We supply robot arms to builders of warehouse picking cells, who fit them into their own machines. They ask for a six-axis arm that works beside people and lifts single cartons out of totes with a suction tool.

1. 3,000 a year, at a cost to us of €9,000 at most for arm and tool. Control cabinet, vacuum pump and valve are ours.
2. Payload 10 kg, tool included, at a reach of 1,300 mm from the shoulder's axis to the last wrist axis. Repeatability ±0.2 mm, since some builders fit their own grippers.
3. Base and shoulder turn at 120°/s, the other joints at 180°/s. Every joint turns 360° each way, except the elbow, which needs 150° each way from straight.
4. The tool picks cartons up to 1 kg from the floor of a tote 250 mm deep, with only its slim part inside. Vacuum comes at −60 kPa by a 6 mm hose.
5. Complete mass 36 kg at most, for a two-person lift.
6. Footprint 170 mm square, besides the cable's exit. Our benches offer four M10 bolts at 76 × 120 mm and two 8 mm pins 120 mm apart, all from below. Builders' machines offer four M8 bolts on a 170 mm circle.
7. Tool face to ISO 9409-1-50-4-M6, with an eight-pin M8 socket giving 24 V, 0.5 A.
8. Supply 48 V: 350 W in typical work, 10 A at most. Commands by RS-485.
9. If power fails, the arm stops and holds its full load. A fitter can free any joint without power.
10. The controller stops the arm at a contact force of 150 N, which must break nothing. Operators teach picks by leading the tool with one hand.
11. IP54, 0 to 50 °C.
12. The maker is a robot assembler with its own machine shop. Launch tooling is limited to €400,000, and assembly is by hand at benches. Any joint must be replaceable on site with ordinary hand tools.

The designer's answer:

**What 10 kg at 1,300 mm asks**

The payload alone puts 10 × 9.81 × 1.3 = 128 N m on the shoulder and, at 688 mm, 67 N m on the elbow. With the arm's own weight I estimate 252 and 115 N m. These are holding torques, so the motors must give them without end. The wrist joints get 40 N m, which holds the wrist's own weight and 10 kg with its centre 0.35 m off the axis.

**Links side by side**

Upper arm 612 mm, forearm 572.3 mm and wrist offset 115.7 mm add up to the reach. If both links lay in one plane, tubes of Ø108 and Ø85 folded to 150° would clear each other only about 180 mm from the elbow, which would need a long fork. I set the forearm 127.8 mm beside the upper arm instead. The tubes then pass with 31 mm between them, and the elbow reaches 165° each way.

**Three joint sizes for six axes**

One size throughout would be cheapest to tool. But the large gear and motor weigh 4.4 kg against 0.9 kg for the small set. Three large sets in the wrist would add 10.6 kg at 1.18 m or more, or 123 N m, and the shoulder would hold about 375 N m. Six separate sizes would double the dies and moulds for the joints. So base and shoulder share a large joint, the elbow has a medium one, and the three wrists share a small one.

A planetary gear with 3 arcminutes of play would let the wrist wander 1.1 mm at full reach. I use bought strain wave gears of 101:1, each with its crossed roller bearing.

| | Large | Medium | Small |
|---|---|---|---|
| Rated / peak torque | 260 / 330 N m | 120 / 150 N m | 40 / 56 N m |
| Motor torque, rated ÷ 101 ÷ 0.8 | 3.2 N m | 1.5 N m | 0.5 N m |
| Motor speed | 2,020 rpm | 3,030 rpm | 3,030 rpm |

The windings make 38 V at full speed, which leaves 10 V of the supply to drive current. The cost aim rules out torque sensors. Motor current and two encoders per joint do that work.

**Housings and tubes**

The housings are needed at 6,000, 3,000 and 9,000 a year, so they are die cast in A380, with walls mostly of 2 to 5 mm and 1.5° of draft on most faces. The seats of gear, stator and rear bearing are bored in one chucking. Wrist 2 needs an air inlet, and gets it by drilling the small casting. With the elbow bend that makes four casting dies. The base is milled from 6061 plate, which saves a fifth.

Cast arm links would need two more long dies. Sawn 6063 tubes, bonded to turned flanges, need none. Even at 619 N m, the most that the shoulder's brake can pass on, the upper tube's 2.5 mm seats see 619,000 ÷ 21,400 = 29 MPa.

**Holding the load without power**

A spring drops a pin between the three arms of a star on the motor shaft. Once down, the pin catches within 120° ÷ 101 = 1.2° of joint travel. On a star fixed to the shaft, that would be a violent stop, so the star sits between two friction rings under a disc spring. In the large joints it slips at no less than 380 N × 0.35 × 2 × 14.34 mm = 3.81 N m, or 385 N m at the joint.

A solenoid holds the pin clear. When the supply falls below 39 V, the 12 V converters shut off and the pin drops. With the arm propped and the lid off, a fitter pulls the pin by its knob.

**Seams that a spanner can reach**

Once a gear is in, no screw behind it can be reached. An outside flange would add at least 18 mm to a Ø151 housing, with a row of heads where hands go. Instead, loose hexagon screws pass keyholes in a disc, the parts twist by 8° to 12°, and the screws are tightened through the gap between the links. Shallow lanes in the output flanges leave a 5 mm thick spanner 1 mm to spare at the large joints. A slit PTFE ring and a rubber band then close each turning gap.

**Wires inside, air mostly outside**

A Ø12 tube with a 10 mm bore, pressed into the output flange, runs through each hollow motor shaft. It carries a 48 V pair and a bus pair from board to board. The wire is thinner beyond the elbow, so a 5 A fuse stands there.

A 6 mm hose in the same bore would leave 4 mm beside it for both pairs. The hose therefore runs outside, in loops of 1,280, 482 and 600 mm, as far as wrist 2. A fourth and fifth loop would hang round the tool, so the last two axes are air swivels: Ø4 stainless pipes pass through their wire tubes and turn in lip seals.

Each drive board's transistors give their heat through an aluminium block to a plate above.

**The picking tool**

The cup hangs on a Ø16 aluminium tube with a 10 mm bore. A 150 N knock at the cup's lip gives 150 × 276 mm ÷ 250 mm³ = 166 MPa at the upper thread, against a yield of about 270. A moulded ASA stem, about 57 mm across, covers the tube, and a rounded collar covers the coupling. From the collar's lowest edge to the cup's lip is 280 mm.

For hand teaching, a nylon paddle stands out to 116 mm on a 42CrMo4 steel lever.

**From bench to site**

Each joint is built complete at the bench: rear bearing and stator, then shaft and gear, then output flange, and from the other end brake, board, encoders and heat plate. The arm is stacked from the base up, with a friction shim laid in each large and medium output seat before its screws. Wire tails are fed through as the joints meet, and get their plug housings there. A 10 mm steel plate adapts the base to the bench's bolts; builders leave it out.

To replace a joint, the fitter props the arm, opens the lids, unplugs the wires, cuts their ties, takes their housings off, removes the seams' rings and alignment screws, loosens the other screws and twists. Before the new joint goes on, each large or medium output seat that was opened gets a new friction shim under its screws.

**Against the brief**

1. Volume and cost: not costed; the €9,000 must be shown before release. Shared joint sizes, castings and the lack of torque sensors serve them.
2. Reach: met, 1,300 mm. Payload: not shown yet. By estimate the motors hold 260 N m against 252 and 120 against 115, so the arm's weights must be worked out piece by piece, and the motors' heat at 50 °C must be tested. With the tool held straight out, the load's centre may lie only about 70 mm beyond the tool face. Acceleration is the weak spot. The shoulder has 78 N m left, and the payload's inertia alone (16.9 kg m²) limits it to 4.6 rad/s², so the controller must ease full-load moves. The gears' life is stated at lower torques (178 N m for the large ones), so constant full-load work shortens it. Repeatability: to be tested; one encoder step is 0.04 mm at full reach.
3. Speeds: met by the windings, but missed when the shoulder lifts the full load at full reach, which takes more than the 10 A supply gives. That lift alone is 252 × 2.1 = 529 W against 480: may it run slower, or may the arm draw over 14 A, with a larger fuse and heavier plugs and wires up to the shoulder? The elbow misses its 180°/s at full load too: 115 × 3.14 ÷ 0.8 = 451 W, where its wires are given 5 A, or 240 W. So does a wrist at rated torque, with 157 W against 134 at most. Unless these may run slower too, the elbow needs 9.4 A, and so heavier wires up to it, and a wrist needs 3.3 A, a larger share than the controller now gives it. Lowering a load misses the 120°/s too, by the cap under 9. Travel: met by the joints, with 165° at the elbow, but missed by the hose. The wires inside twist up to a full turn each way, and their life needs a test. Near the ends of the base's and wrist 1's turns I estimate a bend radius of 10 mm, against the usual 18. While the hose is on, the controller must keep these two joints within ±180°, and the upper arm above level. Full turns need an air swivel in wrist 1, like those beyond it, and a longer first loop, still to be worked out, on more free bench. The tool can also touch the wrist's hose loop, and the collar can touch wrist 1. With wrist 2 turned 60° from the pose drawn, the collar runs into the forearm's tube flange, so wrist 2 can't make its full turn there with this tool. The controller must keep all these apart.
4. Tote: met, 280 mm against 250. Grip: to be tested. The cup pulls 83 N in theory and I count on 39; a 1 kg carton lifted at 10 m/s² needs 20.
5. Mass: met, 31.9 kg by estimate against 36.
6. Footprint: met, 150 mm square against 170, though the hose's first loop needs free bench beside it. Both mountings: met, M10 at 76 × 120 mm with pins 120 mm apart, and M8 on 170 mm.
7. Tool face and socket: met, four M6 on 50 mm, and 0.6 A against 0.5.
8. Supply voltage and RS-485: met by layout. Current and typical power: to be tested. At rated torque and full speed the shoulder alone would take 260 × 2.1 ÷ 0.8 ÷ 48 = 14 A, so the controller must share out the 10 A.
9. Holding: met by calculation, 385 N m against 252 at the shoulder. The arm may sink about 19° first, which needs a test. That is 0.43 m at full reach, onto anyone below, so the controller must cap the lowering speed by load and reach; the cap has to be worked out and costs some of the 120°/s. This cap, the swivel and loop under 3 and the guards and thicker lever under 10 hold up the arm's release, and the model below has none of them yet. At the linings' highest friction the large clutch passes 619 N m, and a bare seam grips an estimated 626. With 1% to spare, and 7% at the elbow, only an M3 screw would keep a slipping disc from its keyholes, so the large and medium output discs lie on diamond-coated friction shims, 0.1 mm thick. These too hold up the release: their grip must be measured after the twist, which drags the disc across them, and so must that of the upper tube's elbow seam, which the base's brake twists when the upper arm stands upright. By the same estimate that seam, still bare, grips only 2.4 × 101 ÷ 0.8 = 303 N m against up to 619 from the brake, so it needs a shim as well, and so does the tube's shoulder seam, with its 1% to spare. The model has neither yet, and both hold up the release. Lining friction and solenoid pull want tests on first samples. Release by hand: to be tested under load, since at 252 N m the star bears on the pin with 252 × 0.8 ÷ 101 ÷ 0.025 m = 80 N. A freed arm falls, so a telescopic prop comes with each arm, and must be set before any pin is pulled or seam loosened. The model leaves the prop out, and its load and length have still to be worked out.
10. 150 N: met by calculation for the tool tube, 166 MPa against 270. Not for the paddle lever: pressed down at the paddle's tip, it sees 150 × 77 ÷ 13 = 888 MPa at its outer screw hole, about where tempered 42CrMo4 yields, so it must be thicker. At the air inlet a straight pull on the hose gives 150 × 0.71 × 7 ÷ 5.4 = 138 MPa in the fitting's M5 brass thread, to be tested. Missed there for a knock or pull from the side, and at the vacuum switch and the blow-off fitting, which stand out from the coupling on M5 threads: 150 N at the fitting's elbow, 28 mm out, gives 150 × 28 ÷ 5.25 = 800 MPa. All three need metal guards, on the coupling and, with a hold for the hose, beside the inlet, still to be sized for 150 N, unless the fitting, which the brief doesn't ask for, is left out. Lids, collar, paddle and tool plug: to be tested. Hand teaching: to be tested. So must the stop be: motor current has to show 150 N even close to the base.
11. IP54 and temperature: to be tested.
12. Tooling: not costed; the €400,000 must be shown too. Joint replacement with hand tools: to be tested, since plug contacts must be released and refitted on site.

design.py (build123d, millimetres) builds the pieces and their assembly, and ends with product, the parts list, where each made piece names the folder of its shop programs. Its other words: bodies: what moves as one, the first standing still; joins: how the copies of a body hold; joints: a tree, each at 0 in the pose drawn; stops: copies that meet at the end of a range; couples: gears, screws, belts and cables; springs: their two ends; order: each copy with the way it comes from, and how far; show: about six seconds of the product at work; stands: false if it is held, hung or bolted down; mounted: what a wall, door or bench holds; yearly: how many are made in a year; spec: the ratings, loads, sizes and flows of such a product; drives: what moves each axis; tools: tool points with their payload; unit: two parts of one bought reducer or screw; harnesses: wires and cables with their ends, holds and runs, cut to length; tolerances: datums, sizes and fits that matter, by piece. Part 1 of 4:

FILE: design.py
"""Six-axis collaborative arm (10 kg, 1300 mm) with a suction tool for piece picking."""
import functools
import math
from collections import defaultdict
from dataclasses import dataclass

from build123d import *


# ---------------------------------------------------------------- links and pose
BASE_HEIGHT = 38
SHOULDER_HEIGHT = 127.3
UPPER_ARM, FOREARM = 612, 572.3
SHOULDER_OFFSET, ELBOW_OFFSET, WRIST_OFFSET, FLANGE_OFFSET = 176, 127.8, 115.7, 92.2
HEADING, UPPER_ARM_RISE, FOREARM_RISE, TOOL_TURN = -42, 40, -20, -36
TRAVEL, ELBOW_TRAVEL = 360, 165  # each way; the elbow's drive turns 360 too, but its links meet just past 165 from the straight arm
GEAR_RATIO, GEAR_EFFICIENCY, SUPPLY = 101, 0.8, 48  # a gear of 100 gives 101 with its flexspline held
KNOCK = 150  # the force at which the controller stops the arm

# ---------------------------------------------------------------- threads, fits, casting
PITCH = {2: 0.4, 3: 0.5, 4: 0.7, 5: 0.8, 6: 1, 8: 1.25}
CLEARANCE_HOLE = {2: 2.2, 3: 3.4, 4: 4.5, 5: 5.5, 6: 6.6, 8: 8.5}
COUNTERBORE = {2: 4.2, 3: 6, 4: 8, 5: 10, 6: 11}
KEYHOLE = {4: 8.6, 5: 10}  # passes the hexagon head and its washer
SEAM_WASHER = {4: (8, 0.5), 5: (9, 1)}
SPANNER_LANE = {4: (-9, 13), 5: (-10.5, 15)}  # to each side of a seam screw: room for the spanner's jaws and for the keyhole's eye
SCREW_BOSS = {4: 8, 5: 8.2}  # as wide as a die casting stays sound
SEAM_PLAY, PILOT_PLAY, BOND_LINE, PRESS = 0.075, 0.025, 0.05, 0.015  # on the radius
LEAD_IN = 0.5
STOCK, NOSE_STOCK = 0.5, 1.5
DRAFT = 1.5
SLOPE = math.tan(math.radians(DRAFT))
CAST_WALL = 3
RIM_WALL = 2.4


@dataclass(frozen=True)
class Seam:
    """A twist-lock seam: a keyholed disc in a lipped seat. Its z = 0 is the lip's face, and x points to the alignment screw."""
    radius: float
    seat: float
    circle: float  # of the screws
    neck: float  # leaves room for the spanner
    angles: tuple
    screw: int = 4
    screw_length: int = 14
    disc: float = 7
    sink: float = 0  # of the spanner's lanes in an output flange; a spanner 4 or 5 thick then has 1 to spare

    @property
    def ledge(self):
        return DISC_PROUD - self.disc

    @property
    def thread(self):
        return self.screw_length - SEAM_WASHER[self.screw][1] - self.disc + self.sink + 1.5 * PITCH[self.screw] + 0.1

    @property
    def twist(self):
        return math.ceil(math.degrees((KEYHOLE[self.screw] + self.screw + 2) / 2 / self.circle))


DISC_PROUD = 1
FRICTION_SHIM = 0.1  # diamond-coated, under the large and medium output discs
ALIGN_DEPTH, ALIGN_SPOT, ALIGN_SPOT_DEPTH, ALIGN_THREAD = 3, 7, 0.3, 6.8
TEN_SCREWS = tuple(a for a in range(0, 360, 30) if a % 180)
SIX_SCREWS = tuple(range(30, 360, 60))
LARGE_SEAM = Seam(75, 72, 64.5, 58, TEN_SCREWS, screw=5, screw_length=16, disc=8, sink=1)
MEDIUM_SEAM = Seam(58, 55.5, 50, 45, TEN_SCREWS, sink=1)
BEND_SEAM = Seam(54, 51.5, 46, 41, TEN_SCREWS)
SMALL_SEAM = Seam(45, 42.5, 37, 32, SIX_SCREWS, sink=1.5)


@dataclass(frozen=True)
class Shell:
    """A T-shaped casting with its lid. The origin is where barrel and port cross; z points to the lid, x out of the port."""
    name: str
    radius: float
    nose: float  # the barrel's end, below the origin
    port: float
    blend: float
    rim: float  # the slanted rim's height on the axis
    rim_slant: float
    top: float
    top_slant: float
    lid_edge: float
    posts: int
    post_circle: float
    seam: Seam

    @property
    def post_angles(self):
        return [(k + 0.5) * 360 / self.posts for k in range(self.posts)]


@dataclass(frozen=True)
class DiscSpring:
    """Presses a brake's slip clutch, on the flat part of its curve, so that wear hardly changes the force."""
    thickness: float
    free: float
    fitted: float
    newtons: int


@dataclass(frozen=True)
class Bridge:
    """Where a motor's six transistors stand on the board, and the block that cools them."""
    name: str
    at: tuple
    block: tuple
    screws: float


LARGE_BRIDGE, SMALL_BRIDGE = Bridge("Large", (9, -30), (25, 15, 10), 15), Bridge("Small", (4, -24.5), (18, 12, 10), 10)


@dataclass(frozen=True)
class Module(Shell):
    """A driven joint. Round sizes are radii."""
    gap: float  # from the nose to the next link
    gear_size: int
    gear: float
    gear_length: float
    gear_circle: float
    mesh: float
    spline: float  # length of the circular spline
    brim: float  # with the grease shield behind it
    wave: float  # width of the wave generator
    hub: float  # the circular spline's ground outside
    land: float  # the output seal runs on it
    hub_circle: float
    seal: float
    dish: float
    screw: int
    gear_screws: int
    gear_screw_length: int
    hub_screw_length: int
    bulkhead: float
    stator: float
    rotor: float
    stack: float
    end_turn: float
    deck: float  # outer face of the motor's rear wall
    bearing: str
    journal: float
    bearing_seat: float
    clutch: DiscSpring
    board: float
    bridge: Bridge
    motor_plug: tuple
    standoffs: tuple
    rated: float  # without end: what the motor gives through the gear, under the gear's limit for its average torque
    peak: float
    speed: float
    torque_constant: float  # N m per A rms; at full speed the motor makes 38 V between lines

    @property
    def output(self):
        return -self.nose - self.gap

    @property
    def gear_face(self):
        return -self.nose + self.seal + 1

    @property
    def shoulder(self):
        return self.gear_face + self.gear_length

    @property
    def stack_end(self):
        return self.deck - CAST_WALL - 2 - self.end_turn

    @property
    def front_bearing(self):
        return self.gear_face - BEARING_WIDTH

    @property
    def rear_bearing(self):
        return self.deck + 1 - BEARING_WIDTH

    @property
    def shaft(self):
        return self.journal + 1.5

    @property
    def collar(self):
        return self.shaft + 1.5

    @property
    def tail(self):
        return self.journal - 0.5

    @property
    def clutch_top(self):
        return STAR_TOP + LINING + CLUTCH_PLATE + self.clutch.fitted

    @property
    def amps(self):
        return round(self.rated / GEAR_RATIO / GEAR_EFFICIENCY / self.torque_constant, 1)

    @property
    def axle_foot(self):
        return self.output + self.seam.ledge + self.dish + 1

    @property
    def plug_row(self):
        return self.board - 13


LARGE = Module("Large", radius=75.5, nose=82.3, port=86.7, blend=12, rim=61.5, rim_slant=12, top=86, top_slant=7, lid_edge=9,
               posts=5, post_circle=66, seam=LARGE_SEAM, gap=7,
               gear_size=32, gear=71, gear_length=42, gear_circle=64, mesh=40, spline=15, brim=4, wave=13, hub=55, land=57.5, hub_circle=48.5, seal=8, dish=3,
               screw=5, gear_screws=10, gear_screw_length=20, hub_screw_length=40, bulkhead=4, stator=50, rotor=33, stack=40, end_turn=8, deck=37,
               bearing="6805", journal=12.5, bearing_seat=18.5, clutch=DiscSpring(0.65, 1.65, 0.95, 380), board=70, bridge=LARGE_BRIDGE, motor_plug=(54, -21),
               standoffs=(18, 12, 6, 12, 18), rated=260, peak=330, speed=120, torque_constant=0.22)
MEDIUM = Module("Medium", radius=58.5, nose=60.5, port=68, blend=9, rim=40, rim_slant=19, top=70, top_slant=7, lid_edge=8,
                posts=4, post_circle=49.5, seam=MEDIUM_SEAM, gap=5.5,
                gear_size=25, gear=55, gear_length=32, gear_circle=49.5, mesh=31.5, spline=11, brim=3.5, wave=10, hub=42.5, land=44, hub_circle=37.5, seal=7, dish=2,
                screw=4, gear_screws=12, gear_screw_length=16, hub_screw_length=35, bulkhead=4, stator=38, rotor=24.5, stack=25, end_turn=6, deck=24,
                bearing="6804", journal=10, bearing_seat=16, clutch=DiscSpring(0.5, 1.35, 0.8, 210), board=54, bridge=LARGE_BRIDGE, motor_plug=(39, -22),
                standoffs=(12, 6, 6, 12), rated=120, peak=150, speed=180, torque_constant=0.145)
SMALL = Module("Small", radius=45.5, nose=53, port=57.7, blend=11, rim=33, rim_slant=17, top=58.5, top_slant=7, lid_edge=7,
               posts=3, post_circle=36.5, seam=SMALL_SEAM, gap=5,
               gear_size=17, gear=40, gear_length=26, gear_circle=37, mesh=21.5, spline=9, brim=3, wave=8, hub=30, land=31.5, hub_circle=27, seal=7, dish=2,
               screw=3, gear_screws=12, gear_screw_length=12, hub_screw_length=30, bulkhead=4, stator=30, rotor=18, stack=14, end_turn=5, deck=12,
               bearing="6804", journal=10, bearing_seat=16, clutch=DiscSpring(0.4, 1.05, 0.65, 80), board=41, bridge=SMALL_BRIDGE, motor_plug=(28, -16),
               standoffs=(12, 6, 12), rated=40, peak=56, speed=180, torque_constant=0.145)
MODULES = (LARGE, MEDIUM, SMALL)
BEND = Shell("Bend", radius=55, nose=ELBOW_OFFSET + MEDIUM.output, port=66, blend=11, rim=41, rim_slant=16, top=53, top_slant=14, lid_edge=5,
             posts=3, post_circle=48, seam=BEND_SEAM)
BEND_FLOOR, BEND_BORE, BEND_WINDOW = -42, 53, 40

# ---------------------------------------------------------------- inside a joint; heights count from the deck
# The rear bearing locates the shaft, between the housing's lip and a retaining ring. The front one floats on a wave spring,
# which has 1.6 to go before it lies flat; housing, shield, gear, shaft and flange together stray by 0.6 at most.
BEARING_WIDTH, WAVE_SPRING, BEARING_MOUTH = 7, 2, 2.5
RETAINER, RETAINER_WIDTH, RETAINER_GROOVE, RETAINER_DEPTH = 1, 2.3, 1.1, 0.7
JOURNAL_OVER = 0.011
SPLINE_PILOT, SPLINE_PLAY = 3, 0.01  # the output flange's collar is centred on the circular spline's outside, H6/h6
SHIELD, SHIELD_GAP = 0.5, 0.25
V_RING, V_RING_BODY, V_RING_FITTED, V_RING_GROOVE = 4, 4.5, 6, 0.5  # type VA
V_RING_PRESS = 0.45  # free, its bore and its lip stand 1.5 into shaft and shield
AXLE_SEAL, AXLE_SEAL_WIDTH, AXLE_SEAL_DEPTH = 8, 3, 3.4
HUB_SCREWS = 16  # class 12.9 at 9, 4.5 and 2 N m, as are the gear screws: both faces grip at least 860, 490 and 210 N m
SHAFT_BORE, AXLE, AXLE_BORE, AXLE_EDGE = 7, 6, 5, 0.3
WINDOW_WIDTH, WINDOW_HEIGHT, LEAD_ANGLE, LEAD_NOTCH = 24, 28, -20, {"Large": 14, "Medium": 11, "Small": 11}
TIE_BAR, TIE_BAR_LEVEL = 4, -5.5  # across the port's window, from the port's axis
TIE_POST_AT, TIE_POST_HOLE, TIE_POST_HEIGHT = 15, 4, 9
BOSS_HEIGHT, POST_RADIUS, POST_THREAD = 3, 3.5, 7.4
# The brake star is clamped between two keyed rings with dry linings (friction 0.35 to 0.45). From large to small it slips at 3.8 to 4.9, 1.75 to 2.25
# and 0.65 to 0.85 N m; the full load asks 2.5, 1.15 and 0.2, and the bare seams slip at 5, 2.4 and 1 when the gear is driven backward.
STAR_LEVEL, STAR_THICKNESS, STAR_RADIUS, STAR_ARMS, STAR_PLAY = 4, 1.8, 26.5, 3, 0.1
STAR_TOP = STAR_LEVEL + STAR_THICKNESS
STAR_ARM, STAR_TIP, STAR_FILLET = 11, 3, 6  # an arm tapers from the axis to its tip, which keeps its blow on the pin light
LINING, LINING_WIDTH, LINING_PLAY = 0.8, 4, 0.25
CLUTCH_LEVEL, CLUTCH_FACE, CLUTCH_PLATE, CLUTCH_RELIEF, CLUTCH_FLAT = 1, 6, 1.5, 0.6, 1
CIRCLIP, CIRCLIP_GROOVE, CIRCLIP_ROOT, CIRCLIP_WIDTH = 1.2, 1.3, {24: 22.9, 19: 18}, {24: 3, 19: 2.5}  # DIN 471
BRAKE_ANGLE, BRAKE_CIRCLE, BRAKE_PIN, BRAKE_TIP, BRAKE_STROKE = 128, 25, 6, STAR_TOP + 0.8, 4.5
GUIDE_WIDTH, GUIDE_TOP, GUIDE_SLOT, GUIDE_HOLE, GUIDE_CUTTER, GUIDE_ROOM = 9, 11, (3.2, 7.2), 6.2, 25, 0.8  # the cast fork that the star's arms run through
SOLENOID, SOLENOID_SCREWS, SOLENOID_BORE_DEPTH, PLUNGER_PLAY = (14, 17, 18), 13, 16.5, 0.15  # the pin meets the fork before it loads solenoid and board
POLE, POLE_TIP = 3, 1.9  # the pin's conical pole: at full stroke it pulls 1.1 N cold and 0.75 N at 80 C, against 0.23 N of spring and 0.05 of weight
PIN_TAIL, KNOB, KNOB_NECK, KNOB_HEAD = 2, 8, 0.6, 1.6  # a pull on the knob frees the brake; it is flat, so that a knock on the lid doesn't reach it
BRAKE_SPRING = {"wire": 0.25, "outer": 3, "active_coils": 12, "free_length": 11.5, "fitted_length": 5.5}
PIN_TOP = SOLENOID_BORE_DEPTH - BRAKE_SPRING["fitted_length"]
BOARD_LEVEL, BOARD_THICKNESS, BOARD_HOLE, BOARD_FLAT = 12, 1.6, 14, 7
BOARD_TOP = BOARD_LEVEL + BOARD_THICKNESS
PLUGS = {"J1": -4.4, "J2": 5.2, "J4": 13.3, "J5": 20.4}  # power by the axle and by the port, bus likewise
WHEEL_SEAT, WHEEL_FLAT, WHEEL_RADIUS, WHEEL_LEVEL, WHEEL_TOP, WHEEL_GRIP = 9, 8.5, 17, 12.2, 17, 0.03
READER_ANGLE, READ_HEAD_ANGLE, READER_CIRCLE, READER_SCREWS, READER_WIDTH, BRACKET_HEIGHT = 230, 178, 25, 14, 19, 5
MAGNET_RING, MAGNET_LEVEL, MAGNET_WIDTH, MAGNET_HUB = 12.5, 18.5, 2.6, 3
HUB_SET_SCREW, AXLE_FLAT, AXLE_FLAT_LENGTH = (2, 3), 0.3, 4  # the flat clocks the magnet ring, which is slid level with its read head before the screw is set
STANDOFF, STANDOFF_STUD = 12, 8
PLATE_LEVEL, PLATE_THICKNESS = BOARD_TOP + STANDOFF, 2
PLATE_TOP = PLATE_LEVEL + PLATE_THICKNESS
BUSH, GROMMET_GRIP, GROMMET_GAP = 7, 1.2, 1.2  # the axle's end strays by 0.9 at most against the heat plate
GAP_PAD = 1.5  # squeezed to 1 on the transistors

# ---------------------------------------------------------------- air way through wrists 2 and 3, in a wrist's frame
# In each, a pipe stands in a block in the port's window, and goes over the heat plate and down the wire axle. Its end turns in a lip seal on the next link,
# so neither joint twists or pulls a hose.
AIR_PIPE, AIR_PIPE_WALL, AIR_PIPE_BEND, AIR_PIPE_EDGE = 4, 0.5, 8, 0.3
AIR_RISER, AIR_PIPE_FOOT, AIR_PIPE_LEVEL = 38.5, 3.5, SMALL.deck + PLATE_TOP + TIE_POST_HEIGHT + AIR_PIPE / 2
AIR_SEAL, AIR_SEAL_WIDTH, AIR_SOCKET, AIR_SOCKET_DEPTH, AIR_BORE = 8, 2, 4.2, 6.5, 3.1
BLOCK_WIDTH, BLOCK_BACK, BLOCK_SEAT, BLOCK_TOP, BLOCK_SILL, BLOCK_FOOT = 14, 33, 44.6, AIR_PIPE_FOOT + AIR_SOCKET_DEPTH, -3.5, -21
SWIVEL_BLOCK, INLET_BLOCK = (49, 4), (51, 7)  # the front face, and the chamfer over which the wires leave the axle
BLOCK_SCREWS, BLOCK_SCREW_LEVEL, BLOCK_GRIP, BLOCK_THREAD, BLOCK_FLAT = 7, -17, 2, 4.7, (20, 19, 3.5)
INLET_AT, INLET_ANGLE, INLET_FACE, INLET_SPOT, INLET_WALL = 47.8, 135, 44.5, 10, 4  # on the port's neck, underneath
INLET_HEAD, INLET_SHANK, INLET_SHOULDER, INLET_TIP, INLET_BORE, INLET_PORT_THREAD = (9, 7), 5, 7, 2.5, 2.5, 4.2
SEALING_BALL, PIPE_TIE = 3.175, (2.5, 0.8)
HOSE_KNEE, HOSE_LEG, HOSE_ELBOW, HOSE_SWIVEL = 7, 18, 45, 12

# ---------------------------------------------------------------- lids and rings
LID_WALL, LID_TAPER, LID_BEAD, LID_BEAD_HEIGHT, LID_NOTCH = 2, 2.3, 1.1, 3.5, 7
GASKET, GASKET_SQUEEZED, GASKET_WIDTH = 3, 2, 3.2  # closed-cell foam, which takes up the 0.3 by which the standoffs' stack strays
SLIDE_RIM, FLAT_RING = 2, 1.5
RING_GRIP, RING_LIP, RING_SQUEEZE = 0.7, 0.4, 0.07  # free sizes: under its seat, into the housing's nose, and a tube ring's share more each side

# ---------------------------------------------------------------- base
BENCH_PLATE, BENCH_THICKNESS = 150, 10
BENCH_BOLT, BENCH_BOLTS, BENCH_DOWELS = 10, (76, 120), 60  # four M10 bolts and two dowels come up through the bench
FOOT_CIRCLE, FOOT_EAR, EAR_HEIGHT = 85, 10, 10
BASE_ROOM, BASE_FLOOR = 57, 5.5
TERMINALS, TERMINALS_AT, TERMINAL_PITCH, TERMINAL_LEVEL, TERMINAL_SCREWS = (28, 26, 18), (-5, -29), 6, 7, 34
SADDLE, SADDLE_AT, SADDLE_SCREW, FIXING_FOOT = (9, 8, 5), (-24, 0), 8, 2
EARTH_SPOTS, EARTH_WASHER = {"earth": (8, 14), "screen": (12, 30)}, 0.9
BASE_DOWELS, BASE_DOWEL_DEPTH = 64, 8.5
OUTLET_HEIGHT, OUTLET_FACE, OUTLET_LENGTH, OUTLET_RADIUS, OUTLET_BORE = 16, 73.5, 104, 12, 7
GLAND_THREAD, GLAND_PITCH, GLAND_STUD, GLAND_LENGTH, ARM_CABLE = 20, 1.5, 10, 44, 10


# ---------------------------------------------------------------- tubes
@dataclass(frozen=True)
class TubeEnd:
    """A flange bonded into a tube: the width of the black ring, where the tube begins, and the angle of the pin that clocks it."""
    seam: Seam
    tube: float
    ring: float
    length: float
    pin_angle: float


UPPER_TUBE, FOREARM_TUBE = 54, 42.5
TUBE_WALL, TUBE_SEAT_WALL, TUBE_SPIGOT, TUBE_GLUE, TUBE_PIN = 3, 2.5, 30, 0.1, (4, 8)
TUBE_SEAT = TUBE_SPIGOT + 1
SHOULDER_END = TubeEnd(LARGE_SEAM, UPPER_TUBE, 9, 28, 180)
ELBOW_END = TubeEnd(MEDIUM_SEAM, UPPER_TUBE, 6.5, 16, 180)  # the ring is as wide as the spanner needs
BEND_END = TubeEnd(BEND_SEAM, FOREARM_TUBE, 8, 22, 0)
WRIST_END = TubeEnd(SMALL_SEAM, FOREARM_TUBE, 6.5, 14, 0)  # the ring is as wide as the spanner needs
UPPER_TUBE_LENGTH = UPPER_ARM - LARGE.port - MEDIUM.port - SHOULDER_END.length - ELBOW_END.length
FOREARM_TUBE_LENGTH = FOREARM - BEND.port - SMALL.port - BEND_END.length - WRIST_END.length
UPPER_STRAPS, FOREARM_STRAPS = (169, 470), (131, 442)  # from the link's first axis
STRAP_WIDTH, STRAP_THICKNESS, HOSE, HOSE_STANDOFF = 9, 1.6, 6, 8
FIRST_STRAP_TURN, SADDLE_SWIVEL = -85, 16  # the first saddle lies toward the base's axis; the last one is swivelled to stand the wrist's loop up
BUCKLE, BUCKLE_OFFSET, BUCKLE_RIBS = (8, 12, 14), 13, 4  # from the saddle, round the tube; the ribs' pitch

# ---------------------------------------------------------------- tool; z = 0 is the flange's face, x points along the paddle
FLANGE_BOSS, FLANGE_BOSS_HEIGHT, FLANGE_PILOT, FLANGE_PILOT_DEPTH = 31.5, 6.5, 15.75, 6  # ISO 9409-1-50-4-M6
FLANGE_CIRCLE, FLANGE_THREAD, FLANGE_PIN, FLANGE_PIN_DEPTH = 25, 9.2, 6, 6  # ISO 9409-1-50-4-M6
FLANGE_LENGTH = FLANGE_OFFSET + SMALL.output
FLANGE_ROOM, FLANGE_FLOOR = 31.5, 13.5
FLANGE_LINE, FLANGE_LINE_DEPTH = (25, 25.5), 0.3  # the fine seam round the flange
TOOL_BOARD, TOOL_BOARD_SCREWS, TOOL_BOARD_FLAT, SPACER = 30, 24, 15, 3
TOOL_POST_AT = (-3, 7)  # the tie post, beside the air pipe
SOCKET_FLAT, SOCKET_HEIGHT, SOCKET_FLAT_TOP, PLUG_REACH, PLUG_TAIL = 39, 18, 24, 50, 24
ADAPTER, ADAPTER_THICKNESS = 44, 7
COUPLING, COUPLING_THICKNESS, COUPLING_BOSS, COUPLING_BOSS_LENGTH = 43, 12, 12, 18
COLLAR_TOP = -ADAPTER_THICKNESS - COUPLING_THICKNESS
AIR_LEVEL, BLOW_OFF_ANGLE, SPARE_THREADS = -12.5, 90, (-100, -68, -22, 8, 22)
SUNK_PORT_ANGLE, SUNK_PORT_DEPTH = -40, 3
COLLAR, COLLAR_LOBE, COLLAR_REACH, COLLAR_HEIGHT, COLLAR_EDGE, TOOL_WALL = 59, 61, 27, 12, 10, 2.5
COLLAR_SLANT, COLLAR_RIM_SLANT = 8, 4.5  # its top and its open rim rise toward the back, from the coupling's front
COLLAR_SEAT, COLLAR_NOTCH, COLLAR_ROUND = 45, 14, 1.2  # sunk for the coupling, and for the fitting and the switch on it
PADDLE_REACH, PADDLE_WIDTH, PADDLE_HEIGHT, PADDLE_SCREWS = 116, 32, 7, (63, 86)
LEVER_START, LEVER_END, LEVER_WIDTH, LEVER_THICKNESS, LEVER_SCREWS = 24, 100, 14, 3, (31.5, 39)
STEM_END, STEM_NOSE_HOLE, STEM_TURN = -289, 10, -12
STEM_OUTLINE = [(34.3, COLLAR_TOP - TOOL_WALL), (33.8, -50, 12), (29.3, -64, 40), (27.5, -250, 100), (18.5, STEM_END, 7)]
STEM_WINDOW_LEVEL, STEM_WINDOW = -47, (10, 5.5)
VACUUM_TUBE, VACUUM_BORE, VACUUM_THREAD = 16, 10, 16
VACUUM_TOP, VACUUM_END, VACUUM_NOSE = COLLAR_TOP + 0.6, STEM_END + 2.4, (7.2, 2.6)  # each end has a plain nose that is tightened on the floor of its hole
FITTING_COLLAR, FITTING_FLATS, FITTING_SLEEVE, NIPPLE = 5, 22, 22, 6
STEM_SPRING = 1.2  # lets the stem grow and shrink by 0.5 against the tube
CUP_LIP, CUP_RADIUS, BELLOWS_RADIUS, CUP_RIBS = -313, 22.5, 17.5, 18
CARTON, CARTON_TURN = (135, 66, 62), -13
TOOL_RING, TOOL_RING_SQUEEZED = (5, 2.5), 2  # an O-ring round the air way on each spigot
SWITCH_ANGLE, SWITCH_HEIGHT = 160, 24


# ---------------------------------------------------------------- sketches and cutters
UP = (Align.CENTER, Align.CENTER, Align.MIN)
FLIP = Rot(180, 0, 0)


def polar(radius, angle):
    return radius * math.cos(math.radians(angle)), radius * math.sin(math.radians(angle))


def outline(points, plane=Plane.XZ):
    """A closed outline through (x, y) or (x, y, corner radius)."""
    with BuildSketch(plane) as sketch:
        with BuildLine():
            Polyline(*[p[:2] for p in points], close=True)
        make_face()
        for x, y, radius in (p for p in points if len(p) == 3):
            fillet(sketch.vertices().sort_by_distance((x, y, 0))[0], radius)
    return sketch.sketch


def turned(points):
    """A solid of revolution about z, from its (radius, z) outline."""
    with BuildPart() as part:
        revolve(outline(points), Axis.Z)
    return part.part


def ring_outline(inner, outer, low, high):
    return [(inner, low), (outer, low), (outer, high), (inner, high)]


def ring(inner, outer, low, high):
    return turned(ring_outline(inner, outer, low, high))


def drilled_hole(d, depth):
    """A blind hole down from z = 0, with the drill's point."""
    return turned([(0, 0), (d / 2, 0), (d / 2, -depth), (0, -depth - 0.3 * d)])


def tap_drill_depth(thread, pitch):
    return thread + 1.5 * pitch + 0.1


def tapped_hole(d, thread, pitch=None, depth=None):
    """A blind thread down from z = 0, with the tap drill's hole beyond it."""
    pitch = pitch or PITCH[d]
    core, depth = (d - pitch) / 2, depth or tap_drill_depth(thread, pitch)
    return turned([(0, 0), (d / 2, 0), (d / 2, -thread), (core, -thread), (core, -depth), (0, -depth - 0.6 * core)])


def around(radius, angles, z=0):
    """Places on a circle, each with its x pointing outward."""
    return [Rot(0, 0, a) * Pos(radius, 0, z) for a in angles]


def evenly(count, start=0):
    return [start + k * 360 / count for k in range(count)]


def radial(radius, z, angle=0):
    """A place on a cylinder, with its z pointing outward."""
    return Rot(0, 0, angle) * Pos(radius, 0, z) * Rot(0, 90, 0)


def slanted(height, slant):
    """A plane through the axis at this height that rises toward the port."""
    return Plane(Pos(0, 0, height) * Rot(0, -slant, 0))


def slanted_disc(radius, height, slant):
    """What a slanted plane cuts from an upright cylinder."""
    with BuildSketch(slanted(height, slant)) as sketch:
        Ellipse(radius / math.cos(math.radians(slant)), radius)
    return sketch.sketch


def finger(width, length, depth, draft=DRAFT):
    """A round-ended rib that runs out along x from the origin, and widens along z (down, if depth is negative)."""
    with BuildPart() as part:
        with BuildSketch(), Locations((length / 2, 0)):
            SlotCenterToCenter(length, width)
        extrude(amount=abs(depth), dir=(0, 0, math.copysign(1, depth)), taper=-draft)
    return part.part


def flatted(radius, flat):
    """A circle with a flat on +x."""
    with BuildSketch() as sketch:
        Circle(radius)
        with Locations((flat, 0)):
            Rectangle(radius, 2 * radius, align=(Align.MIN, Align.CENTER), mode=Mode.SUBTRACT)
    return sketch.sketch


def align_place(seam):
    return radial(seam.radius - ALIGN_SPOT_DEPTH, -ALIGN_DEPTH)


@functools.cache
def seat_cutter(seam):
    """What is machined from the seat of a seam: bore, threads, and the spot-faced hole of the alignment screw."""
    with BuildPart() as part:
        revolve(outline([(0, 0), (seam.seat + LEAD_IN, 0), (seam.seat, -LEAD_IN), (seam.seat, seam.ledge), (0, seam.ledge)]), Axis.Z)
        with Locations(*around(seam.circle, seam.angles, seam.ledge)):
            add(tapped_hole(seam.screw, seam.thread))
        with Locations(align_place(seam)):
            add(turned([(0, 6), (ALIGN_SPOT / 2, 6), (ALIGN_SPOT / 2, 0), (1.6, 0), (1.6, -4), (0, -4)]))
    return part.part


@functools.cache
def disc_cutter(seam):
    """What is machined from the disc of a seam: keyholes, and the thread of the alignment screw."""
    with BuildSketch() as keyhole:
        SlotArc(Edge.make_circle(seam.circle, start_angle=0, end_angle=seam.twist), CLEARANCE_HOLE[seam.screw])
        with Locations(polar(seam.circle, seam.twist)):
            Circle(KEYHOLE[seam.screw] / 2)
    with BuildPart() as part:
        with BuildSketch(Plane.XY.offset(seam.ledge)), Locations(*around(0, seam.angles)):
            add(keyhole.sketch)
        extrude(amount=seam.disc)
        with Locations(radial(seam.seat, -ALIGN_DEPTH)):
            add(tapped_hole(3, ALIGN_THREAD))
    return part.part


def disc_outline(seam, shim=0):
    """The rim of a seam's disc, from its seating face round to the neck."""
    rim, seating = seam.seat - SEAM_PLAY, seam.ledge + shim
    return [(rim - LEAD_IN, seating), (rim, seating + LEAD_IN), (rim, DISC_PROUD)]


# ---------------------------------------------------------------- die castings
def port_place(shell):
    return Plane((shell.port, 0, 0), (0, 0, 1), (1, 0, 0)).location


BEND_SEAT = Plane((0, 0, -BEND.nose), (-1, 0, 0), (0, 0, -1)).location


@functools.cache
def tee(shell):
    """The skin of a housing, with stock on its nose and port."""
    with BuildPart() as part:
        Cylinder(shell.radius, 4 * shell.radius, rotation=(0, 0, 180))
        with BuildSketch(Plane((0, 0, 0), (0, 0, 1), (1, 0, 0))):
            Circle(shell.seam.radius)
        extrude(amount=2 * shell.radius)
        fillet(part.edges().filter_by(GeomType.BSPLINE), shell.blend)
        if shell is BEND:  # it flares to the size of the elbow joint
            flare = MEDIUM_SEAM.radius
            revolve(outline([(0, -shell.nose - 2), (flare, -shell.nose - 2), (flare, 8 - shell.nose, 20), (shell.radius - 1, 38 - shell.nose), (0, 38 - shell.nose)]), Axis.Z)
        split(bisect_by=slanted(shell.rim, shell.rim_slant), keep=Keep.BOTTOM)
        split(bisect_by=Plane.XY.offset(-shell.nose - NOSE_STOCK))
        split(bisect_by=Plane.YZ.offset(shell.port + STOCK), keep=Keep.BOTTOM)
    return part.part


def cored(radius, mouth, floor, corner=0):
    """The wall of a cored bore, which narrows from its mouth to its floor."""
    end = (radius - SLOPE * abs(floor - mouth), floor)
    return [(radius, mouth), (*end, corner) if corner else end]


def rim_top(shell):
    return shell.rim + shell.radius * math.tan(math.radians(shell.rim_slant))


@functools.cache
def front_room(m):
    """The room for gear, stator and rear bearing, as cast."""
    mouth = -m.nose - NOSE_STOCK
    if m is BEND:
        ledge = -m.nose - MEDIUM_SEAM.ledge - STOCK
        with BuildPart() as part:
            revolve(outline([(0, mouth), *cored(MEDIUM_SEAM.seat - STOCK, mouth, ledge), *cored(BEND_BORE, ledge, BEND_FLOOR, 1), (0, BEND_FLOOR)]), Axis.Z)
            with Locations(*around(MEDIUM_SEAM.circle, MEDIUM_SEAM.angles, ledge)):
                add(finger(SCREW_BOSS[MEDIUM_SEAM.screw], 10, BEND_FLOOR - ledge + 1), mode=Mode.SUBTRACT)
        return part.part
    wall, boss, lip = m.deck - CAST_WALL, m.bearing_seat + CAST_WALL, m.rear_bearing + BEARING_WIDTH - STOCK
    stack_start = m.stack_end - m.stack
    return turned([(0, mouth), *cored(m.gear - 0.25, mouth, m.shoulder - STOCK),
                   (m.stator + 0.5 + SLOPE * (stack_start - m.shoulder), m.shoulder - STOCK), (m.stator + 0.5, stack_start - 2),
                   *cored(m.stator - 0.25, stack_start, m.stack_end - STOCK), *cored(m.stator - 1.3, m.stack_end - STOCK, wall, 1),
                   (boss + 0.2, wall, 1), (boss, m.rear_bearing - BEARING_MOUTH), *cored(m.bearing_seat - STOCK, m.rear_bearing - BEARING_MOUTH, lip),
                   *cored(m.bearing_seat - 1.5, lip, m.deck + BOSS_HEIGHT), (0, m.deck + BOSS_HEIGHT)])


def lid_seats(shell):
    """The height under the lid at each of its screws."""
    if shell is BEND:
        return [round(shell.rim + 4 + polar(shell.post_circle, a)[0] * math.tan(math.radians(shell.rim_slant))) for a in shell.post_angles]
    return [shell.deck + PLATE_TOP + length for length in shell.standoffs]


def post_tops(shell):
    return lid_seats(shell) if shell is BEND else [shell.deck + BOARD_LEVEL] * shell.posts


def post_stock(shell):
    """The posts that carry a board end in raised pads, which are faced."""
    return 0 if shell is BEND else STOCK


@functools.cache
def rear_room(m):
    """The room under the lid and round the motor's cup, as cast."""
    mouth = rim_top(m) + 1
    if m is BEND:
        floor = BEND_FLOOR
        middle = [(0, floor)]
    else:
        floor = m.shoulder + m.bulkhead
        cup, boss = m.stator + 2.2, m.bearing_seat + CAST_WALL
        middle = [(cup + SLOPE * (m.deck - floor), floor, 1), (cup, m.deck, 2), (boss + 0.2, m.deck, 1), (boss, m.deck + BOSS_HEIGHT), (0, m.deck + BOSS_HEIGHT)]
    with BuildPart() as part:
        revolve(outline([(0, mouth), *cored(m.radius - RIM_WALL, mouth, floor, 1), *middle]), Axis.Z)
        for angle, top in zip(m.post_angles, post_tops(m)):
            with Locations(*around(m.post_circle, [angle], top - post_stock(m))):
                add(finger(2 * POST_RADIUS, 10, floor - top - 1, DRAFT / 2 if m in (BEND, LARGE) else DRAFT), mode=Mode.SUBTRACT)
        if m is SMALL:  # webs close the narrow gaps between posts and cup
            with Locations(*around(m.stator + 1, m.post_angles, m.deck - 2.5)):
                add(finger(2 * POST_RADIUS - 0.6, 5, floor - m.deck), mode=Mode.SUBTRACT)
        if m is not BEND:
            with Locations(Rot(0, 0, BRAKE_ANGLE) * Pos(BRAKE_CIRCLE, 0, m.deck + BOSS_HEIGHT) * Rot(0, 0, 180)):
                add(finger(GUIDE_WIDTH - 1, 8, -BOSS_HEIGHT - 1, 3), mode=Mode.SUBTRACT)
            with Locations(*around(BRAKE_CIRCLE, [BRAKE_ANGLE], m.deck + GUIDE_TOP)):  # in a wrist the brake's fork runs on down the cup as a rib
                add(finger(GUIDE_WIDTH, 4, floor - m.deck - GUIDE_TOP - 1) if m is SMALL else finger(GUIDE_WIDTH, 6, -GUIDE_TOP - 1), mode=Mode.SUBTRACT)
            with Locations(*around(m.stator, [LEAD_ANGLE], m.stack_end - 2)):  # way out for the motor's leads
                add(finger(LEAD_NOTCH[m.name], 3, m.deck + 4 - m.stack_end))
    return part.part


@functools.cache
def post_tips(shell):
    """The round ends of the posts: their pads, and what stands above the slanted rim."""
    slope, stock = math.tan(math.radians(shell.rim_slant)), post_stock(shell)
    with BuildPart() as part:
        for angle, top in zip(shell.post_angles, post_tops(shell)):
            foot = min(shell.rim + slope * (polar(shell.post_circle, angle)[0] - POST_RADIUS), top - stock)
            if top > foot:
                with Locations(*around(shell.post_circle, [angle])):
                    add(turned([(0, foot - 1), *cored(POST_RADIUS - 0.1, foot - 1, top + stock), (0, top + stock)]))
    return part.part


def window_level(shell):
    return 0 if shell is BEND else shell.deck // 3


@functools.cache
def port_room(shell):
    """The ribbed side port with its screw bosses and the window for the wires, as cast."""
    seam = shell.seam
    ledge, depth = seam.ledge + STOCK, shell.port + seam.ledge
    width, height = (BEND_WINDOW, BEND_WINDOW) if shell is BEND else (WINDOW_WIDTH, WINDOW_HEIGHT + window_level(shell))
    with BuildPart() as part:
        with Locations(port_place(shell)):
            add(turned([(0, STOCK), *cored(seam.seat - STOCK, STOCK, ledge), *cored(seam.seat - 0.9, ledge, -shell.port), (0, -shell.port)]))
            with Locations(*around(seam.circle, seam.angles, ledge)):
                add(finger(SCREW_BOSS[seam.screw], 10, -depth, 0.6 if shell is LARGE else DRAFT), mode=Mode.SUBTRACT)
            with Locations(*around(0.62 * seam.circle, SIX_SCREWS, ledge - 2)):
                add(finger(2.4, 0.38 * seam.circle, -depth), mode=Mode.SUBTRACT)
        if shell is LARGE:  # the floor follows the draft of the barrel's bore, which keeps the wall even
            r = shell.radius
            add(turned([(0, -r), (r - 1.8, -r), (r - 1.8, r / 8), (r - 0.3, r), (0, r)]), rotation=(0, 0, 180), mode=Mode.SUBTRACT)
        else:
            Cylinder(shell.radius - 0.3, 4 * shell.radius, rotation=(0, 0, 180), mode=Mode.SUBTRACT)
        head, sill, slot = window_level(shell) + height / 2, TIE_BAR_LEVEL + TIE_BAR / 2, TIE_BAR_LEVEL - TIE_BAR / 2
        with BuildSketch(Plane.YZ.offset(shell.radius - 10)):  # the wires are tied to the bar between window and slot
            with Locations((0, sill)):
                RectangleRounded(width, head - sill, 6, align=(Align.CENTER, Align.MIN))
            with Locations((0, slot)):
                RectangleRounded(19 if shell is SMALL else 12, 4, 1.5, align=(Align.CENTER, Align.MAX))
        extrude(amount=12, taper=-3)
    return part.part


@functools.cache
def casting(shell):
    """A housing or the elbow bend as it leaves the die."""
    with BuildPart() as part:
        add(tee(shell))
        for room in (front_room, rear_room, port_room):
            add(room(shell), mode=Mode.SUBTRACT)
        add(post_tips(shell))
    return part.part


def gear_screw_angles(m):
    """Each post stands midway between two screws."""
    pitch = 360 / m.gear_screws
    return evenly(m.gear_screws, (m.post_angles[0] + pitch / 2) % pitch)


def housing_bores(m):
    """The coaxial seats of gear, stator and rear bearing: radius, mouth, floor."""
    return [(m.gear, -m.nose, m.shoulder), (m.stator, m.stack_end - m.stack - 2, m.stack_end),
            (m.bearing_seat, m.rear_bearing - BEARING_MOUTH, m.rear_bearing + BEARING_WIDTH)]


def retainer_groove(m):
    """Root radius, and both flanks."""
    return m.bearing_seat + RETAINER_DEPTH, m.rear_bearing - RETAINER_GROOVE, m.rear_bearing


BLOCK_PLACE = port_place(SMALL) * Pos(0, 0, BLOCK_SEAT - SMALL.port)
BLOCK_SPOTS = [(BLOCK_SCREW_LEVEL, side * BLOCK_SCREWS / 2) for side in (-1, 1)]
INLET_PLACE = Pos(INLET_AT, 0) * Rot(INLET_ANGLE, 0, 0)  # on the port's axis, with its z out through the inlet


def block_flat():
    with BuildSketch() as flat, Locations((BLOCK_FOOT - 1, 0)):
        RectangleRounded(*BLOCK_FLAT, align=(Align.MIN, Align.CENTER))
    return flat.sketch


@functools.cache
def make_housing(m):
    with BuildPart() as part:
        add(casting(m))
        split(bisect_by=Plane.XY.offset(-m.nose))
        split(bisect_by=Plane.YZ.offset(m.port), keep=Keep.BOTTOM)
        for radius, mouth, floor in housing_bores(m):
            lead = [(radius, mouth)] if radius == m.stator else [(radius + LEAD_IN, mouth), (radius, mouth + LEAD_IN)]
            revolve(outline([(0, mouth), *lead, (radius, floor), (0, floor)]), Axis.Z, mode=Mode.SUBTRACT)
        add(ring(0, *retainer_groove(m)), mode=Mode.SUBTRACT)
        with Locations(*around(m.gear_circle, gear_screw_angles(m), m.shoulder)):
            Hole(CLEARANCE_HOLE[m.screw] / 2, m.bulkhead + 1)
        with Locations(*around(m.post_circle, m.post_angles, m.deck + BOARD_LEVEL)):
            Cylinder(POST_RADIUS + STOCK, 2 * STOCK, align=UP, mode=Mode.SUBTRACT)
            add(tapped_hole(3, POST_THREAD), mode=Mode.SUBTRACT)
        with Locations(*around(BRAKE_CIRCLE, [BRAKE_ANGLE], m.deck + GUIDE_TOP)):  # guides the brake pin above the star, and takes its tip below
            Hole(GUIDE_HOLE / 2, GUIDE_TOP + BRAKE_STROKE - BRAKE_TIP)
        add(ring(0, STAR_RADIUS + GUIDE_ROOM, m.deck + GUIDE_SLOT[0], m.deck + GUIDE_SLOT[1]), mode=Mode.SUBTRACT)
        with Locations(port_place(m)):
            add(seat_cutter(m.seam), mode=Mode.SUBTRACT)
        if m is SMALL:  # the air block's seat, which wrist 1 leaves empty
            extrude(BLOCK_PLACE * block_flat(), amount=1, mode=Mode.SUBTRACT)
            with Locations(*[BLOCK_PLACE * Pos(*spot) for spot in BLOCK_SPOTS]):
                add(tapped_hole(2, BLOCK_THREAD), mode=Mode.SUBTRACT)
    return part.part


def make_inlet_housing():
    """Wrist 2's housing: the small one, with a hole for the air inlet."""
    spot, r = INLET_SPOT / 2, INLET_SHANK / 2 + BOND_LINE
    with BuildPart() as part:
        add(make_housing(SMALL))
        with Locations(INLET_PLACE * Pos(0, 0, INLET_FACE)):
            add(turned([(0, 2), (spot, 2), (spot, 0), (r, 0), (r, -INLET_WALL), (0, -INLET_WALL)]), mode=Mode.SUBTRACT)
    return part.part


def make_elbow_bend():
    with BuildPart() as part:
        add(casting(BEND))
        split(bisect_by=Plane.XY.offset(-BEND.nose))
        split(bisect_by=Plane.YZ.offset(BEND.port), keep=Keep.BOTTOM)
        for angle, top in zip(BEND.post_angles, lid_seats(BEND)):
            with Locations(*around(BEND.post_circle, [angle], top)):
                add(tapped_hole(3, POST_THREAD), mode=Mode.SUBTRACT)
        for place, seam in ((port_place(BEND), BEND_SEAM), (BEND_SEAT, MEDIUM_SEAM)):
            with Locations(place):
                add(seat_cutter(seam), mode=Mode.SUBTRACT)
    return part.part


# ---------------------------------------------------------------- lids, gaskets and rings
def lid_level(shell):
    return shell.rim + GASKET_SQUEEZED / math.cos(math.radians(shell.rim_slant))


def lid_dome(shell, inset):
    with BuildPart() as part:
        loft([slanted_disc(shell.radius + 0.2 - inset, lid_level(shell), shell.rim_slant),
              slanted_disc(shell.radius - LID_TAPER - inset, shell.top - inset, shell.top_slant)], ruled=True)
        fillet(part.faces().filter_by(GeomType.PLANE).sort_by(Axis.Z)[-1].edges(), shell.lid_edge - inset)
    return part.part


def lid_screw_places(shell, lift=0):
    return [Rot(0, 0, a) * Pos(shell.post_circle, 0, z + lift) for a, z in zip(shell.post_angles, lid_seats(shell))]


@functools.cache
def lid_skin(shell):
    """The lid's outside: dome, bead and screw notches."""
    level, bead = lid_level(shell), shell.radius + LID_BEAD
    with BuildPart() as part:
        loft([slanted_disc(bead, level, shell.rim_slant), slanted_disc(bead - 0.1, level + LID_BEAD_HEIGHT, shell.rim_slant)], ruled=True)
        fillet(part.faces().filter_by(GeomType.PLANE).sort_by(Axis.Z)[-1].edges(), 0.6)
        add(lid_dome(shell, 0))
        with Locations(*lid_screw_places(shell, LID_WALL)):
            add(finger(LID_NOTCH, 14, 20, 3), mode=Mode.SUBTRACT)
    return part.part


@functools.cache
def lid_room(shell):
    """The lid's inside, with the screw holes."""
    with BuildPart() as part:
        add(lid_dome(shell, LID_WALL))
        for place in lid_screw_places(shell):
            add(place * finger(LID_NOTCH + 3.4, 14, 20, 3), mode=Mode.SUBTRACT)
            if shell in (MEDIUM, SMALL):  # these lids swing far and take knocks
                fillet(part.edges(Select.NEW), LID_WALL / 2)
        with Locations(*lid_screw_places(shell)):
            Cone(1.8, 1.7, LID_WALL, align=(Align.CENTER, Align.CENTER, Align.MIN))
    return part.part


def make_lid(shell):
    with BuildPart() as part:
        add(lid_skin(shell))
        add(lid_room(shell), mode=Mode.SUBTRACT)
    return part.part


def gasket_axes(shell):
    """Half axes of the gasket's outer and inner edge."""
    stretch = 1 / math.cos(math.radians(shell.rim_slant))
    return [(r * stretch, r) for r in (shell.radius, shell.radius - GASKET_WIDTH)]


def make_lid_gasket(shell):
    outer, inner = gasket_axes(shell)
    with BuildPart() as part:
        with BuildSketch():
            Ellipse(*outer)
            Ellipse(*inner, mode=Mode.SUBTRACT)
        extrude(amount=GASKET)
    return part.part


SLIDE_SLIT, SLIDE_PLAY = 1.5, 0.2  # drawn open; the flat ring pulls the slit shut


def slide_ring_outline(m):
    bore, outer, top = m.seam.seat + SLIDE_PLAY, m.seam.radius, m.gap - 0.3
    step = m.radius - FLAT_RING
    return [(bore, 0), (outer, 0), (outer, SLIDE_RIM), (step, SLIDE_RIM), (step, top), (bore, top)]


def make_slide_ring(m):
    with BuildPart() as part:
        revolve(outline(slide_ring_outline(m)), Axis.Z)
        with Locations((-m.seam.radius, 0)):
            Box(10, SLIDE_SLIT, 20, mode=Mode.SUBTRACT)
    return part.part


def flat_ring_outline(m):
    """A band with a greased lip that runs on the housing's nose."""
    inner, root, crest = m.radius - FLAT_RING - RING_GRIP, m.gap - 0.4, m.gap + RING_LIP
    return [(inner, SLIDE_RIM), (m.radius, SLIDE_RIM), (m.radius, root), (m.radius - 0.5, crest), (m.radius - 0.9, crest), (m.radius - FLAT_RING, root), (inner, root)]


def make_flat_ring(m):
    return turned(flat_ring_outline(m))


def tube_ring_outline(end):
    inner, outer, more = end.seam.seat - RING_GRIP, end.seam.radius + 0.3, round(RING_SQUEEZE * end.ring, 1)
    return [(inner, -more), (outer, -more), (outer, end.ring + more, 0.5), (inner, end.ring + more)]


def make_tube_ring(end):
    return turned(tube_ring_outline(end))

# ---------------------------------------------------------------- made pieces of a joint
def output_flange_outlines(m):
    """Outside and inside, each from the seam to the gear, in the frame of the seam."""
    face, bearing, foot = (z - m.output for z in (m.gear_face, m.front_bearing - WAVE_SPRING, m.axle_foot))
    seam, top, dish, seat = m.seam, face + SPLINE_PILOT, m.hub_circle - m.screw - 3, AXLE - PRESS
    shim = 0 if m is SMALL else FRICTION_SHIM
    outside = [*disc_outline(seam, shim), (m.land, DISC_PROUD), (m.land, top - 0.9), (m.land - LEAD_IN, top)]
    inside = [(dish - shim, seam.ledge + shim), (dish - m.dish, seam.ledge + m.dish), (AXLE_BORE + LEAD_IN, seam.ledge + m.dish), (AXLE_BORE, seam.ledge + m.dish + LEAD_IN),
              (AXLE_BORE, foot), (seat, foot), (seat, bearing - 0.3), (seat + 0.3, bearing), (m.bearing_seat, bearing), (m.bearing_seat, face - LEAD_IN),
              (m.bearing_seat + LEAD_IN, face), (m.hub, face), (m.hub, top - 0.3), (m.hub + 0.3, top)]
    return outside, inside


def spanner_lane(m):
    """From the seal land out through the disc's rim. Between the lanes the rim stands proud, and centres the slide ring."""
    near, far = SPANNER_LANE[m.seam.screw]
    with BuildSketch() as lane, Locations((m.land + 0.2, near)):
        RectangleRounded(20, far - near, 3.5, align=Align.MIN)
    return lane.sketch


HUB_ANGLES = evenly(HUB_SCREWS, 180 / HUB_SCREWS)


def make_output_flange(m):
    outside, inside = output_flange_outlines(m)
    with BuildPart() as part:
        revolve(outline(outside + inside[::-1]), Axis.Z)
        add(disc_cutter(m.seam), mode=Mode.SUBTRACT)
        with BuildSketch(Plane.XY.offset(DISC_PROUD)), Locations(*around(0, m.seam.angles)):
            add(spanner_lane(m))
        extrude(amount=-m.seam.sink, mode=Mode.SUBTRACT)
        with Locations(*[place * Rot(180, 0, 0) for place in around(m.hub_circle, HUB_ANGLES, m.seam.ledge)]):
            CounterBoreHole(CLEARANCE_HOLE[m.screw] / 2, COUNTERBORE[m.screw] / 2, m.screw + 1)
    return part.part


def wave_level(m):
    return m.gear_face + 2


def circlip_groove(m):
    """Root radius, and both flanks."""
    top = m.deck + m.clutch_top + CIRCLIP
    return CIRCLIP_ROOT[2 * m.tail] / 2, top - CIRCLIP_GROOVE, top


def shaft_flats(m):
    """The flats that key the clutch and the code wheel: distance from the axis, and where each begins."""
    clutch = (m.tail - CLUTCH_FLAT, m.deck + CLUTCH_LEVEL - 0.2)
    return [clutch] if clutch[0] == WHEEL_FLAT else [clutch, (WHEEL_FLAT, m.deck + WHEEL_LEVEL)]


def v_ring_groove(m):
    """Root radius, and both flanks."""
    back = m.shoulder - SHIELD - V_RING_FITTED
    return m.collar - V_RING_GROOVE, back, back + V_RING_BODY


def axle_seal_seat(m):
    """In the shaft's front end, from its mouth to the bore."""
    mouth = m.front_bearing
    return [(AXLE_SEAL + 0.3, mouth), (AXLE_SEAL, mouth + 0.3), (AXLE_SEAL, mouth + AXLE_SEAL_DEPTH), (SHAFT_BORE, mouth + AXLE_SEAL_DEPTH)]


def motor_shaft_outline(m):
    """The outside from the front journal to the code wheel's seat, less the grooves."""
    start, end, collar = m.front_bearing, m.deck + WHEEL_TOP, m.collar
    wave, rotor, tail, wheel = wave_level(m) + m.wave, m.stack_end - m.stack, shaft_flats(m)[0][1], m.deck + WHEEL_LEVEL
    return [(m.journal - LEAD_IN, start), (m.journal, start + LEAD_IN), (m.journal, start + BEARING_WIDTH),
            (m.shaft - 0.3, start + BEARING_WIDTH), (m.shaft, start + BEARING_WIDTH + 0.3), (m.shaft, wave), (collar, wave),
            (collar, rotor), (m.shaft, rotor), (m.shaft, m.rear_bearing - 0.3), (m.shaft - 0.3, m.rear_bearing),
            (m.journal, m.rear_bearing), (m.journal, tail - 0.3), (m.journal - 0.3, tail), (m.tail, tail),
            (m.tail, wheel - 0.3), (m.tail - 0.1, wheel), (WHEEL_SEAT, wheel), (WHEEL_SEAT, end - LEAD_IN), (WHEEL_SEAT - LEAD_IN, end)]


def make_motor_shaft(m):
    outside = motor_shaft_outline(m)
    with BuildPart() as part:
        revolve(outline([*axle_seal_seat(m)[::-1], *outside, (SHAFT_BORE, outside[-1][1])]), Axis.Z)
        for root, low, high in (circlip_groove(m), v_ring_groove(m)):
            add(ring(root, root + 2, low, high), mode=Mode.SUBTRACT)
        with Locations(*[(flat, 0, start) for flat, start in shaft_flats(m)]):
            Box(5, 20, WHEEL_TOP, align=(Align.MIN, Align.CENTER, Align.MIN), mode=Mode.SUBTRACT)
    return part.part


def shield_radius(m):
    return m.gear - 0.25


def shield_holes(m):
    return [((0, 0), 2 * (m.collar + SHIELD_GAP))] + [(polar(m.gear_circle, a), m.screw + 0.2) for a in gear_screw_angles(m)]


def make_grease_shield(m):
    """With the V-ring that runs on it, it keeps the gear's grease from motor, brake and code wheel; the gear screws centre it."""
    with BuildPart() as part:
        Cylinder(shield_radius(m), SHIELD, align=UP)
        for spot, d in shield_holes(m):
            with Locations(spot):
                Hole(d / 2)
    return part.part


def axle_length(m):
    return m.deck + PLATE_TOP + GROMMET_GAP + GROMMET_GRIP - m.axle_foot


MAGNET_SCREW_LEVEL = MAGNET_LEVEL + MAGNET_WIDTH + MAGNET_HUB / 2


def axle_flat(m):
    return radial(AXLE - AXLE_FLAT, m.deck + MAGNET_SCREW_LEVEL - m.axle_foot, 180)


def make_wire_axle(m):
    length, mouth = axle_length(m), AXLE_BORE + AXLE_EDGE
    with BuildPart() as part:
        revolve(outline([(AXLE_BORE, AXLE_EDGE), (mouth, 0), (AXLE - AXLE_EDGE, 0), (AXLE, AXLE_EDGE), (AXLE, length - AXLE_EDGE), (AXLE - AXLE_EDGE, length),
                         (mouth, length), (AXLE_BORE, length - AXLE_EDGE)]), Axis.Z)
        with Locations(axle_flat(m)):
            Box(AXLE_FLAT_LENGTH, 2 * AXLE, 1, align=UP, mode=Mode.SUBTRACT)
    return part.part


def lining_radii(m):
    return m.tail + LINING_PLAY, m.tail + LINING_PLAY + LINING_WIDTH


def make_brake_star(m):
    hub = lining_radii(m)[1]
    arm = outline([(0, -STAR_ARM / 2), (STAR_RADIUS, -STAR_TIP / 2, 1), (STAR_RADIUS, STAR_TIP / 2, 1), (0, STAR_ARM / 2)], Plane.XY)
    with BuildPart() as part:
        with BuildSketch() as star:
            Circle(hub)
            with Locations(*around(0, evenly(STAR_ARMS))):
                add(arm)
            fillet([v for v in star.vertices() if abs(math.hypot(v.X, v.Y) - hub) < 0.01], STAR_FILLET)
            Circle(m.tail + STAR_PLAY, mode=Mode.SUBTRACT)
        extrude(amount=STAR_THICKNESS)
    return part.part


def clutch_bore(m):
    return flatted(m.tail + STAR_PLAY, m.tail - CLUTCH_FLAT + STAR_PLAY)


def clutch_seat_radii(m):
    """Its boss bears on the bearing's inner ring only; its face runs inside the housing's lip."""
    return m.journal + 1.8, m.bearing_seat - 2.2


def make_clutch_seat(m, stock=0):
    boss, face = clutch_seat_radii(m)
    top = STAR_LEVEL - LINING - CLUTCH_LEVEL + stock
    with BuildPart() as part:
        revolve(outline([(0, -stock), (boss, -stock), (boss, CLUTCH_RELIEF), (face, CLUTCH_RELIEF), (face, top), (0, top)]), Axis.Z)
        extrude(clutch_bore(m), amount=top, both=True, mode=Mode.SUBTRACT)
    return part.part


def make_clutch_plate(m, stock=0):
    with BuildPart() as part:
        with BuildSketch(Plane.XY.offset(-stock)):
            Circle(m.tail + CLUTCH_FACE + 0.3)
            add(clutch_bore(m), mode=Mode.SUBTRACT)
        extrude(amount=CLUTCH_PLATE + 2 * stock)
    return part.part


def heat_screw_spots(bridge):
    return [(bridge.at[0] + side * bridge.screws / 2, bridge.at[1]) for side in (-1, 1)]


def heat_plate_holes(m):
    return [((0, 0), 2 * BUSH), ((TIE_POST_AT, 0), TIE_POST_HOLE)] + [(spot, 3.2) for spot in heat_screw_spots(m.bridge) + [polar(m.post_circle, a) for a in m.post_angles]]


def make_heat_plate(m):
    with BuildPart() as part:
        with BuildSketch():
            Circle(m.post_circle - 4)
            with Locations((m.motor_plug[0] - 7, 0)):  # leaves the plugs free
                Rectangle(40, 140, align=(Align.MIN, Align.CENTER), mode=Mode.SUBTRACT)
            with Locations(*around(m.post_circle / 2, m.post_angles)):
                SlotCenterToCenter(m.post_circle, 8)
            with Locations(*around(BRAKE_CIRCLE + 1, [BRAKE_ANGLE])):
                RectangleRounded(SOLENOID[0] + 4, SOLENOID[1] + 3, 2, mode=Mode.SUBTRACT)
            with Locations(*around(READER_CIRCLE, [READER_ANGLE])):
                RectangleRounded(20, READER_WIDTH + 1, 2, mode=Mode.SUBTRACT)
            for spot, d in heat_plate_holes(m):
                with Locations(spot):
                    Circle(d / 2, mode=Mode.SUBTRACT)
        extrude(amount=PLATE_THICKNESS)
    return part.part


HEAT_BLOCK_THREAD = 5.5


def make_heat_block(bridge):
    with BuildPart() as part:
        Box(*bridge.block, align=UP)
        with Locations(*around(bridge.screws / 2, (0, 180), bridge.block[2])):
            add(tapped_hole(3, HEAT_BLOCK_THREAD), mode=Mode.SUBTRACT)
    return part.part


def drive_board_holes(m):
    brake = Rot(0, 0, BRAKE_ANGLE) * Pos(BRAKE_CIRCLE, 0)
    screws = [(tuple((brake * Pos(0, side * SOLENOID_SCREWS / 2)).position)[:2], CLEARANCE_HOLE[2]) for side in (-1, 1)]
    return [(polar(m.post_circle, a), 3.2) for a in m.post_angles] + screws + [(polar(BRAKE_CIRCLE, BRAKE_ANGLE), BRAKE_PIN + 0.8)]


def round_board(radius, flat, holes):
    with BuildPart() as part:
        with BuildSketch():
            add(flatted(radius, flat))
            for spot, d in holes:
                with Locations(spot):
                    Circle(d / 2, mode=Mode.SUBTRACT)
        extrude(amount=BOARD_THICKNESS)
    return part.part


def make_drive_board(m):
    return round_board(m.board, m.board - BOARD_FLAT, [((0, 0), 2 * BOARD_HOLE), *drive_board_holes(m)])


def make_brake_spring():
    outer = BRAKE_SPRING["outer"] / 2
    return ring(outer - BRAKE_SPRING["wire"], outer, 0, BRAKE_SPRING["fitted_length"])


# ---------------------------------------------------------------- air way through the wrist
WRIST_PIPE_END = SWIVEL_BLOCK[0] - AIR_SOCKET_DEPTH - WRIST_OFFSET
TOOL_PIPE_END = FLANGE_FLOOR - AIR_SOCKET_DEPTH - FLANGE_OFFSET
SWIVEL_DEPTH, CROSS_DEPTH = SWIVEL_BLOCK[0] - AIR_RISER + 2, INLET_AT - BLOCK_BACK + 0.7


def air_socket(depth):
    """The seat of a lip seal, and the pipe's hole under it, down from z = 0."""
    seal, hole = AIR_SEAL / 2, AIR_SOCKET / 2
    return turned([(0, 0), (seal, 0), (seal, -AIR_SEAL_WIDTH), (hole, -AIR_SEAL_WIDTH), (hole, -depth), (0, -depth)])
